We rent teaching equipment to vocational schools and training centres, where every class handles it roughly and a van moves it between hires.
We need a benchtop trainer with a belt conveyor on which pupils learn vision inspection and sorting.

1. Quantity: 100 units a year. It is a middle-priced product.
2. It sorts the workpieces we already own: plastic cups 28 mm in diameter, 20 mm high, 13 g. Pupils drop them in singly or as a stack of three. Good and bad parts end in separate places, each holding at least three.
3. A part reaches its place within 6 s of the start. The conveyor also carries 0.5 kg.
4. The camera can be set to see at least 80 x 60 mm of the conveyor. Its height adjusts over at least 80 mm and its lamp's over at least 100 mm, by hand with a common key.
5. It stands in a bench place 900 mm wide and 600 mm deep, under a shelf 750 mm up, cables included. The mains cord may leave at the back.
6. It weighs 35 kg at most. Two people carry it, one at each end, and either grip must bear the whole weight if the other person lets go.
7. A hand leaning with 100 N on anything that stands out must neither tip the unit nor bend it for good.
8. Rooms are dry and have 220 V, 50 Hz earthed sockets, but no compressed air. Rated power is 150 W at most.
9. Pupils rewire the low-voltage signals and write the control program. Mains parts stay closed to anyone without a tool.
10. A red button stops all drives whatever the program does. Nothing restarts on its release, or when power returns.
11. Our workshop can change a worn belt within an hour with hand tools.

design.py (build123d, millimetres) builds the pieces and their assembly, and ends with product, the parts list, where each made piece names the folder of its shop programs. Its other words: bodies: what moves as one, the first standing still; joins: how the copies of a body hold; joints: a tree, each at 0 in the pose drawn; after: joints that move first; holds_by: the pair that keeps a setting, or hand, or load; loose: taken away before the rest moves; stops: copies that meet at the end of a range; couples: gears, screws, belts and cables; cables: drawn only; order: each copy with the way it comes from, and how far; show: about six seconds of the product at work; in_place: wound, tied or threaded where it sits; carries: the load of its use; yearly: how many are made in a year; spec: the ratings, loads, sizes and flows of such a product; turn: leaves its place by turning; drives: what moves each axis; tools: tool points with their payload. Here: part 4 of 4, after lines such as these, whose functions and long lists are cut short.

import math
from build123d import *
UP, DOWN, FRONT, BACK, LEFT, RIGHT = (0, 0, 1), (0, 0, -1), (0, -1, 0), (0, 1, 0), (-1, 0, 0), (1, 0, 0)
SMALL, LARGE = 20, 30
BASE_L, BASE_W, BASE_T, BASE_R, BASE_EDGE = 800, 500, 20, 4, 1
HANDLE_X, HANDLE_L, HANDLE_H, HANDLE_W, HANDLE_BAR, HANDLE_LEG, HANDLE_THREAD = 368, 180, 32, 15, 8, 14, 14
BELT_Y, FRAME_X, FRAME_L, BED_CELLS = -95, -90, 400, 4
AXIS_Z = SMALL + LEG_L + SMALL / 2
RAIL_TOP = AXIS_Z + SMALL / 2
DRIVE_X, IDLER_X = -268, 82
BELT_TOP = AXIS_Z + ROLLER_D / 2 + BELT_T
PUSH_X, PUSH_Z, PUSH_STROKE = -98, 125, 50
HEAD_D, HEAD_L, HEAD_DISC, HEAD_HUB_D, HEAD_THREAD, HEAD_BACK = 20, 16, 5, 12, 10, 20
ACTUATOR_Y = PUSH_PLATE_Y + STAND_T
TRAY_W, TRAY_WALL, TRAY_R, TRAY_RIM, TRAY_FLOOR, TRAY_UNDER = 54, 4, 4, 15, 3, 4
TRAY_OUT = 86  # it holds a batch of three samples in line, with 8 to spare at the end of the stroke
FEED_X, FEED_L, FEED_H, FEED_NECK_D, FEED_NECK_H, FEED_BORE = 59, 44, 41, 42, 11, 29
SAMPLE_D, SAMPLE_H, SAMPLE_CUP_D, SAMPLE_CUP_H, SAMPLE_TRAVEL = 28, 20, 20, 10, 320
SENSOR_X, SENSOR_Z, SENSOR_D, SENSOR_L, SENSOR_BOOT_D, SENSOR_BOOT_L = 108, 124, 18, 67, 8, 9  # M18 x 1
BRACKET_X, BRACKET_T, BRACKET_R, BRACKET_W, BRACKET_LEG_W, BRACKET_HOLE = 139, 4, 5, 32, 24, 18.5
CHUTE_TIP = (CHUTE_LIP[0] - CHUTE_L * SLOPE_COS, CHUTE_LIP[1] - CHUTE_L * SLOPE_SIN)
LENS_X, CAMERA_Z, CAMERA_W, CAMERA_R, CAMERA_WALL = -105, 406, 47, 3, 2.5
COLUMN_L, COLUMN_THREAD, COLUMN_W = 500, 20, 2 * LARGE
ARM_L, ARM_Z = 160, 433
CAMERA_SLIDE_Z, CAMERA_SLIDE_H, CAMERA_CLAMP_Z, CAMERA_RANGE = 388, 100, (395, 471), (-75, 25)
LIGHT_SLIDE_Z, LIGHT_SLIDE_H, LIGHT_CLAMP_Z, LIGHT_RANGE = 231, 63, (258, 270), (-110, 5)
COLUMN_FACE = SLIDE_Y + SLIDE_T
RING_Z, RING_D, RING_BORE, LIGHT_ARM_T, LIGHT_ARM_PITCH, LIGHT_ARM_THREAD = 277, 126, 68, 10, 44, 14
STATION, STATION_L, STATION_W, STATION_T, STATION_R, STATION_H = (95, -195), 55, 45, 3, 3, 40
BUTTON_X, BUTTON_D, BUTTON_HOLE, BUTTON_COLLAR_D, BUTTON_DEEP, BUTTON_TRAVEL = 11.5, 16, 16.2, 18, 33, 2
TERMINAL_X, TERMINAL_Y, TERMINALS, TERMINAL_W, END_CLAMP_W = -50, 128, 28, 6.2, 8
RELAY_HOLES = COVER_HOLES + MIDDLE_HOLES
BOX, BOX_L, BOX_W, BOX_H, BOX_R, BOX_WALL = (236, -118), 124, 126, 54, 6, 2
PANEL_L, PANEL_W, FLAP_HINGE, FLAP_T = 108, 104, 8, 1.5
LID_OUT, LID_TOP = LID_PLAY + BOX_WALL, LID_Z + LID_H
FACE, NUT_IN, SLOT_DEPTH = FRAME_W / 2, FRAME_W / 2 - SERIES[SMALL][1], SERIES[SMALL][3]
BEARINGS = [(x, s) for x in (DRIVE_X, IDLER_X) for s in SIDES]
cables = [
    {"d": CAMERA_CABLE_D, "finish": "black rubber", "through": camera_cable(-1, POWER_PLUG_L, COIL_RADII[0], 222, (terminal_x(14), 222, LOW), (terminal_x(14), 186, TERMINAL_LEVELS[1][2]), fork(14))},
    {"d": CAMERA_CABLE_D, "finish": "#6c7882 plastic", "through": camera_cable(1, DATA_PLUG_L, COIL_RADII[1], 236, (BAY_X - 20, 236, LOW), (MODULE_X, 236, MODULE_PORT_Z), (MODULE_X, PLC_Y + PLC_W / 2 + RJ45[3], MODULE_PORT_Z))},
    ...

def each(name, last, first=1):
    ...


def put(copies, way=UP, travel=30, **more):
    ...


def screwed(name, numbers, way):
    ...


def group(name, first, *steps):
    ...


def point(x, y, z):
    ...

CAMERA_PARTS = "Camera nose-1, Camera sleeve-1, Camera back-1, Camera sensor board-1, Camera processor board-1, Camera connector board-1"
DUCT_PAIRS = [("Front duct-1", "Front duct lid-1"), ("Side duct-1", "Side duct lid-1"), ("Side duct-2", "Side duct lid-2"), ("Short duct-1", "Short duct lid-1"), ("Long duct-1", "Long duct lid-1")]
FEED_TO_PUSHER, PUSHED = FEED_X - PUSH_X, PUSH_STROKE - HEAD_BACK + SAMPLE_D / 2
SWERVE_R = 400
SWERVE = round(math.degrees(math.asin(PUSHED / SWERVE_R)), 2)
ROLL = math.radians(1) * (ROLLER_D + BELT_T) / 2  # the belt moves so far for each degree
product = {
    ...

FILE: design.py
    "bodies": {
        "frame": ["Base plate-1"],
        "drive roller": ["Drive shaft-1", "Roller-1", "Roller screw-1", *each("Bearing inner ring", 2), *each("Circlip", 2), "Coupling-1", *each("Coupling screw", 2), "Gear motor shaft-1"],
        "idler roller": ["Idler shaft-1", "Roller-2", "Roller screw-2", *each("Bearing inner ring", 4, 3), *each("Circlip", 4, 3)],
        "pusher": ["Actuator rod-1", "Pusher head-1"],
        "light": ["Light slide-1", *each("Light clamp bar", 2), *each("Light clamp screw", 4), "Light arm-1", *each("Light arm screw", 2), "Lead sleeve-1", "Light housing-1", "LED board-1", *each("LED board screw", 4), "Diffuser-1", "Retaining ring-1", *each("Retainer screw", 4)],
        "camera": ["Camera slide-1", *each("Camera clamp bar", 2), *each("Camera clamp screw", 4), "Camera arm-1", *each("Camera arm screw", 4), "Camera plate-1", *each("Camera screw", 4), *CAMERA_PARTS.split(", "), "Lens-1", "Lens tube-1", "Lens window-1", "Power plug-1", "Data plug nut-1", "Data plug-1", "Cable tie-1"],
        "start cap": ["Start cap-1"],
        "stop cap": ["Stop cap-1"],
        "box flap": ["Box flap-1", "Box latch-1"],
        "sample": ["Sample-1"],
    },
    "joins": [
        *[[f"Bearing outer ring-{k}", f"Bearing plate-{k}", "press"] for k in range(1, 5)],
        *[[f"{name}-{k}", shaft_copy, how] for name, how in (("Bearing inner ring", "press"), ("Circlip", "snap")) for k, shaft_copy in enumerate(["Drive shaft-1"] * 2 + ["Idler shaft-1"] * 2, 1)],
        *[[f"Rail cap-{k}", f"Rail-{2 - k % 2}", "press"] for k in range(1, 5)],
        *[[f"Bed cap-{k}", "Bed profile-1", "press"] for k in (1, 2)],
        *[[f"Post cap-{k}", f"Chute post-{k}", "press"] for k in (1, 2)],
        ["Column cap-1", "Column-1", "press"], ["Lens window-1", "Lens tube-1", "glue"], ["Lead sleeve-1", "Light arm-1", "press"],
        *[[copy, "Column-1", "snap"] for copy in each("Cable holder", 2)],
        ["Pusher head-1", "Actuator rod-1", "glue"], *[[f"Roller screw-{k}", f"Roller-{k}", "glue"] for k in (1, 2)], *[[copy, "Coupling-1", "glue"] for copy in each("Coupling screw", 2)],  # thread locker
        *[[lid, duct, "snap"] for duct, lid in DUCT_PAIRS],
        *[[copy, "Terminal rail-1", "snap"] for copy in each("Terminal", TERMINALS) + each("End clamp", 2)],
        ["PLC-1", "PLC rail-1", "snap"], ["Ethernet module-1", "PLC rail-1", "snap"], ["Ethernet plug-1", "Ethernet module-1", "snap"],
        ["Cord bush-1", "Power box-1", "snap"], ["Grommet-1", "Power box-1", "snap"],
    ],
    "joints": [
        {"name": "belt", "type": "hinge", "on": "frame", "moves": "drive roller", "at": point(DRIVE_X, BELT_Y, AXIS_Z), "axis": FRONT},
        {"name": "idler", "type": "hinge", "on": "frame", "moves": "idler roller", "at": point(IDLER_X, BELT_Y, AXIS_Z), "axis": FRONT},
        {"name": "push", "type": "slide", "on": "frame", "moves": "pusher", "at": point(PUSH_X, ACTUATOR_Y, PUSH_Z), "axis": FRONT, "range": [0, PUSH_STROKE]},
        {"name": "light height", "type": "slide", "on": "frame", "moves": "light", "at": point(LENS_X, COLUMN_FACE, LIGHT_CLAMP_Z[0]), "axis": UP, "range": LIGHT_RANGE, "holds_by": ["Light slide-1", "Column-1"]},
        {"name": "camera height", "type": "slide", "on": "frame", "moves": "camera", "at": point(LENS_X, COLUMN_FACE, ARM_Z), "axis": UP, "range": CAMERA_RANGE, "holds_by": ["Camera slide-1", "Column-1"]},
        *[{"name": name, "type": "slide", "on": "frame", "moves": f"{name} cap", "at": point(STATION[0] + s * BUTTON_X, STATION[1], STATION_H), "axis": DOWN, "range": [0, BUTTON_TRAVEL], "holds_by": holder}
          for name, s, holder in (("start", -1, "hand"), ("stop", 1, ["Stop cap-1", "Stop button-1"]))],
        {"name": "flap", "type": "hinge", "on": "frame", "moves": "box flap", "at": point(BOX[0], BOX[1] + FLAP_HINGE, LID_TOP), "axis": LEFT, "range": [0, 90], "holds_by": "hand"},
        {"name": "part", "type": "turn-slide", "on": "frame", "moves": "sample", "at": point(FEED_X + SWERVE_R, BELT_Y, BELT_TOP), "axis": LEFT, "about": UP, "range": {"slide": [0, SAMPLE_TRAVEL], "turn": [0, SWERVE]}, "after": {"part.slide": FEED_TO_PUSHER}, "loose": True},
    ],
    "stops": [
        *[{"joint": "light height", "at": at, "between": ["Light clamp bar-1", f"Stop nut-{k}"]} for k, at in enumerate(LIGHT_RANGE, 1)],
        *[{"joint": "camera height", "at": at, "between": ["Camera clamp bar-1", f"Stop nut-{k}"]} for k, at in enumerate(CAMERA_RANGE, 3)],
    ],
    "couples": [{"follows": "idler", "drive": "belt", "between": ["Roller-2", "Roller-1"], "belt": "Belt-1"}],
    "drives": [
        {"joint": "belt", "by": ["Gear motor-1", "Gear motor shaft-1"], "rated": 1.5, "peak": 3, "speed": 360, "brake": False},
        {"joint": "push", "by": ["Actuator-1", "Actuator rod-1"], "rated": 50, "peak": 70, "speed": 60, "brake": False},
    ],
    "tools": [{"on": "Pusher head-1", "at": point(PUSH_X, BELT_Y + HEAD_BACK, PUSH_Z), "payload_kg": 0.5}],
    "cables": cables,
    "order": [
        {"put": ["Base plate-1"]},
        *[put(f"Foot-{k}, Foot washer-{k}", DOWN) for k in range(1, 5)], put(each("Foot screw", 4), DOWN),
        put(each("Handle", 2)), put(each("Handle screw", 4), DOWN, 40),
        group("motor", "Motor plate-1", put("Gear motor-1, Gear motor shaft-1", BACK, 40), put(each("Motor screw", 4), FRONT), put("Coupling-1", FRONT), put("Coupling screw-2")),
        group("pusher", "Pusher plate-1", put("Actuator-1, Actuator rod-1", BACK, 40), put(each("Actuator screw", 4), FRONT), put("Pusher head-1", FRONT)),
        put("@motor"), put("@pusher"), put(each("Stand screw", 4), DOWN, 40),
        *[put(duct, UP, 35) for duct, _ in DUCT_PAIRS], put(each("Duct screw", 10), UP, 35),
        group("front rail", "Rail-1", put(each("Tray nut", 2), LEFT, 240), put(each("Plate nut", 2), LEFT, 50), put(each("Tension nut", 2), RIGHT, 90), put(each("Plate nut", 6, 5), RIGHT, 60)),
        group("rear rail", "Rail-2", put(each("Plate nut", 4, 3), LEFT, 50), put(each("Tension nut", 4, 3), RIGHT, 90), put(each("Plate nut", 8, 7), RIGHT, 60)),
        *[group(name, shaft_copy, put(f"Roller-{k}", FRONT, 80), put(f"Roller screw-{k}")) for k, (name, shaft_copy) in enumerate((("drive", "Drive shaft-1"), ("idler", "Idler shaft-1")), 1)],
        *[group(f"bearing {k}", f"Bearing plate-{k}", put(f"Bearing outer ring-{k}, Bearing inner ring-{k}", (0, s, 0), 15)) for k, (_, s) in enumerate(BEARINGS, 1)],
        *[group(f"tensioner {k}", f"Tension block-{k}", put(f"Jack screw-{k}", LEFT, 40), put(f"Jack nut-{k}", RIGHT, 10)) for k in (1, 2)],
        group("head", "Slider bed-1", put("@rear rail", BACK), put(each("Slider screw", 4, 3), BACK), put("@drive", FRONT, 110), put("@idler", FRONT, 80), put("Belt-1", FRONT, 80),
              put("@front rail", FRONT, 40), put(each("Slider screw", 2), FRONT),
              *[put(f"@bearing {k}", (0, s, 0), 50) for k, (_, s) in enumerate(BEARINGS, 1)], put("Circlip-1, Circlip-3", FRONT, 10), put("Circlip-2, Circlip-4", BACK, 40),
              *screwed("Plate", (1, 2, 5, 6), FRONT), *screwed("Plate", (3, 4), BACK), put("Feed block-1"),
              *[step for k, way in ((1, FRONT), (2, BACK)) for step in (put(f"Feed cheek-{k}", way), put(f"@tensioner {k}", way), *screwed("Tension", (2 * k - 1, 2 * k), way), put(each("Feed screw", 2 * k, 2 * k - 1), way))],
              put("Sensor bracket-1", BACK, 10), *screwed("Bracket", (1, 2), BACK), put("Tray-1", FRONT), *screwed("Tray", (1, 2), FRONT)),

        group("conveyor", "Bed profile-1", put(each("Angle nut", 4), LEFT, 50), put(each("Angle nut", 8, 5), RIGHT, 50), put(each("Leg", 4)), put(each("Leg screw", 4), DOWN, 40),
              put(each("Cross dowel", 2), FRONT), put(each("Cross dowel", 4, 3), BACK), put("Bed cap-1", LEFT), put("Bed cap-2", RIGHT),
              put("Bed angle-1, Bed angle-3", FRONT), put("Bed angle-2, Bed angle-4", BACK),
              put(each("Angle screw", 2) + each("Angle screw", 6, 5), FRONT), put(each("Angle screw", 4, 3) + each("Angle screw", 8, 7), BACK),
              put("@head"), put(each("Rail screw", 4), UP, 55), put(each("Rail cap", 2), LEFT, 10), put(each("Rail cap", 4, 3), RIGHT, 10)),
        put("@conveyor", FRONT, 60), put(each("Angle foot screw", 4)), put("Coupling screw-1"),
        group("sensor", "Sensor-1, Sensor boot-1", put("Sensor nut-1", LEFT, 45)), put("@sensor", RIGHT, 45), put("Sensor nut-2", LEFT, 34),
        group("trough", "Chute-1", put(each("Chute screw", 2), BACK, 8), put(each("Chute screw", 4, 3), FRONT, 8), put(each("Chute nut", 2), FRONT, 10), put(each("Chute nut", 4, 3), BACK, 10)),
        group("chute", "Post foot-1", put(each("Chute post", 2)), put(each("Post screw", 2), DOWN), put("@trough", UP, 80), put(each("Post cap", 2))),
        put("@chute", UP, 120), put(each("Post foot screw", 2)),
        group("column", "Column foot-1", put("Column-1"), put(each("Column screw", 2), DOWN, 40)), put("@column"), put(each("Column foot screw", 4)),
        group("light", "Light slide-1", put("Light arm-1", FRONT), put(each("Light arm screw", 2), BACK), put(each("Light clamp screw", 4), FRONT), put(each("Light clamp bar", 2), BACK, 15),
              put("Lead sleeve-1", UP, 15), put("Light housing-1", DOWN), put("LED board-1", DOWN), put(each("LED board screw", 4), DOWN), put("Diffuser-1", DOWN), put("Retaining ring-1", DOWN), put(each("Retainer screw", 4), DOWN)),
        *[group(f"stop {k}", f"Stop nut-{k}", put(f"Stop screw-{k}", FRONT, 15)) for k in range(1, 5)],
        put("@stop 1", UP, 445), put("@light", UP, 330), put("@stop 2", UP, 240), put("@stop 3", UP, 215),
        group("camera", CAMERA_PARTS, put("Lens-1", DOWN, 15), put("Lens tube-1, Lens window-1", DOWN, 60)),
        group("camera arm", "Camera arm-1", put("Camera plate-1", FRONT), put(each("Camera arm screw", 2), FRONT, 40), put("@camera", FRONT), put(each("Camera screw", 4), BACK, 20)),
        group("camera slide", "Camera slide-1", put("@camera arm", FRONT), put(each("Camera arm screw", 4, 3), BACK, 40), put(each("Camera clamp screw", 4), FRONT), put(each("Camera clamp bar", 2), BACK, 15)),
        put("@camera slide", UP, 140), put("@stop 4", UP, 20), put(each("Cable holder", 2), LEFT, 10), put("Column cap-1"),
        put("Terminal rail-1, PLC rail-1"), put(each("Mounting rail screw", 4)),
        *[put(f"Terminal-{k}, Lower current bar-{k}, Upper current bar-{k}", UP, 55) for k in range(1, TERMINALS + 1)], put(each("End clamp", 2), UP, 55), put("PLC-1", UP, 70), put("Ethernet module-1", UP, 70),
        put(each("Board post", len(RELAY_HOLES))), put("Relay board-1"), put(each("Relay board screw", 2)), put(each("Cover post", 4)), put("Board cover-1"), put(each("Cover screw", 4)),
        group("box", "Power box-1", put("Cord bush-1", RIGHT, 20), put("Grommet-1", LEFT, 15)), put("@box", UP, 60),
        put("Power supply-1, Leakage breaker-1", UP, 60), put(each("Box screw", 4), UP, 60), put("Earth stud-1", UP, 60), put("Earth ring terminal-1", UP, 60), put("Earth washer-1", UP, 60), put("Earth screw-1", UP, 60),
        put("Cord clip-1"), put("Cord clip screw-1"), put("Mains plug-1"), put("Box lid-1, Box flap-1, Box latch-1"), put(each("Lid screw", 4)),
        group("station", "Button plate-1", put("Start button-1, Start cap-1", UP, 40), put("Stop button-1, Stop cap-1", UP, 40), put(each("Button nut", 2), DOWN, 35)),
        put(each("Station post", 4)), put("@station", UP, 45), put(each("Station screw", 4)),
        *[put(lid, UP, 15) for _, lid in DUCT_PAIRS],
        put("Power plug-1"), put("Data plug nut-1, Data plug-1"), put("Ethernet plug-1", BACK, 15), {"put": each("Cable tie", 2) + each("Coil tie", 2), "in_place": "tied"},
        put("Sample-1", UP, 55),
    ],
    "show": [
        {"move": {"camera height": -50, "light height": -30}, "seconds": 0.8},
        {"move": {"start": BUTTON_TRAVEL}, "seconds": 0.15},
        {"move": {"start": 0}, "seconds": 0.15},
        {"move": {"belt": round(FEED_TO_PUSHER / ROLL), "part.slide": FEED_TO_PUSHER}, "seconds": 2, "steady": True},
        {"light": True, "seconds": 0.5},
        {"move": {"push": PUSH_STROKE - PUSHED}, "seconds": 0.1, "steady": True},
        {"move": {"push": PUSH_STROKE, "part.turn": SWERVE}, "seconds": 0.75, "steady": True},
        {"move": {"push": 0}, "seconds": 0.85, "steady": True},
        {"move": {"camera height": 0, "light height": 0}, "seconds": 0.8},
    ],
    "carries": [{"on": ["Belt-1"], "newtons": 5}],
    "spec": {
        "size": [BASE_L, None, None],
        "grams": 30000,
        "volts": 220,
        "watts": 150,
        "loads": [  # the whole weight on one handle, and a hand's push on what stands out
            {"on": "Handle-1", "newtons": 320, "way": UP, "at": point(-HANDLE_X, 0, HANDLE_H)},
            {"on": "Sensor bracket-1", "newtons": 100, "way": BACK, "at": point(BRACKET_X, BELT_Y, SENSOR_Z + SENSOR_D / 2 + 3)},
            {"on": "Column-1", "newtons": 100, "way": BACK, "at": point(LENS_X, COLUMN_FACE, COLUMN_L)},
            {"on": "Light arm-1", "newtons": 100, "way": DOWN, "at": point(LENS_X, BELT_Y - RING_BORE / 2 - SMALL, RING_Z + LIGHT_ARM_T)},
            {"on": "Tray-1", "newtons": 100, "way": DOWN, "at": point(PUSH_X, BELT_Y - FACE - TRAY_OUT, RAIL_TOP + TRAY_RIM)},
            {"on": "Chute-1", "newtons": 100, "way": DOWN, "at": point(CHUTE_TIP[0], BELT_Y, CHUTE_TIP[1])},
        ],
    },
}
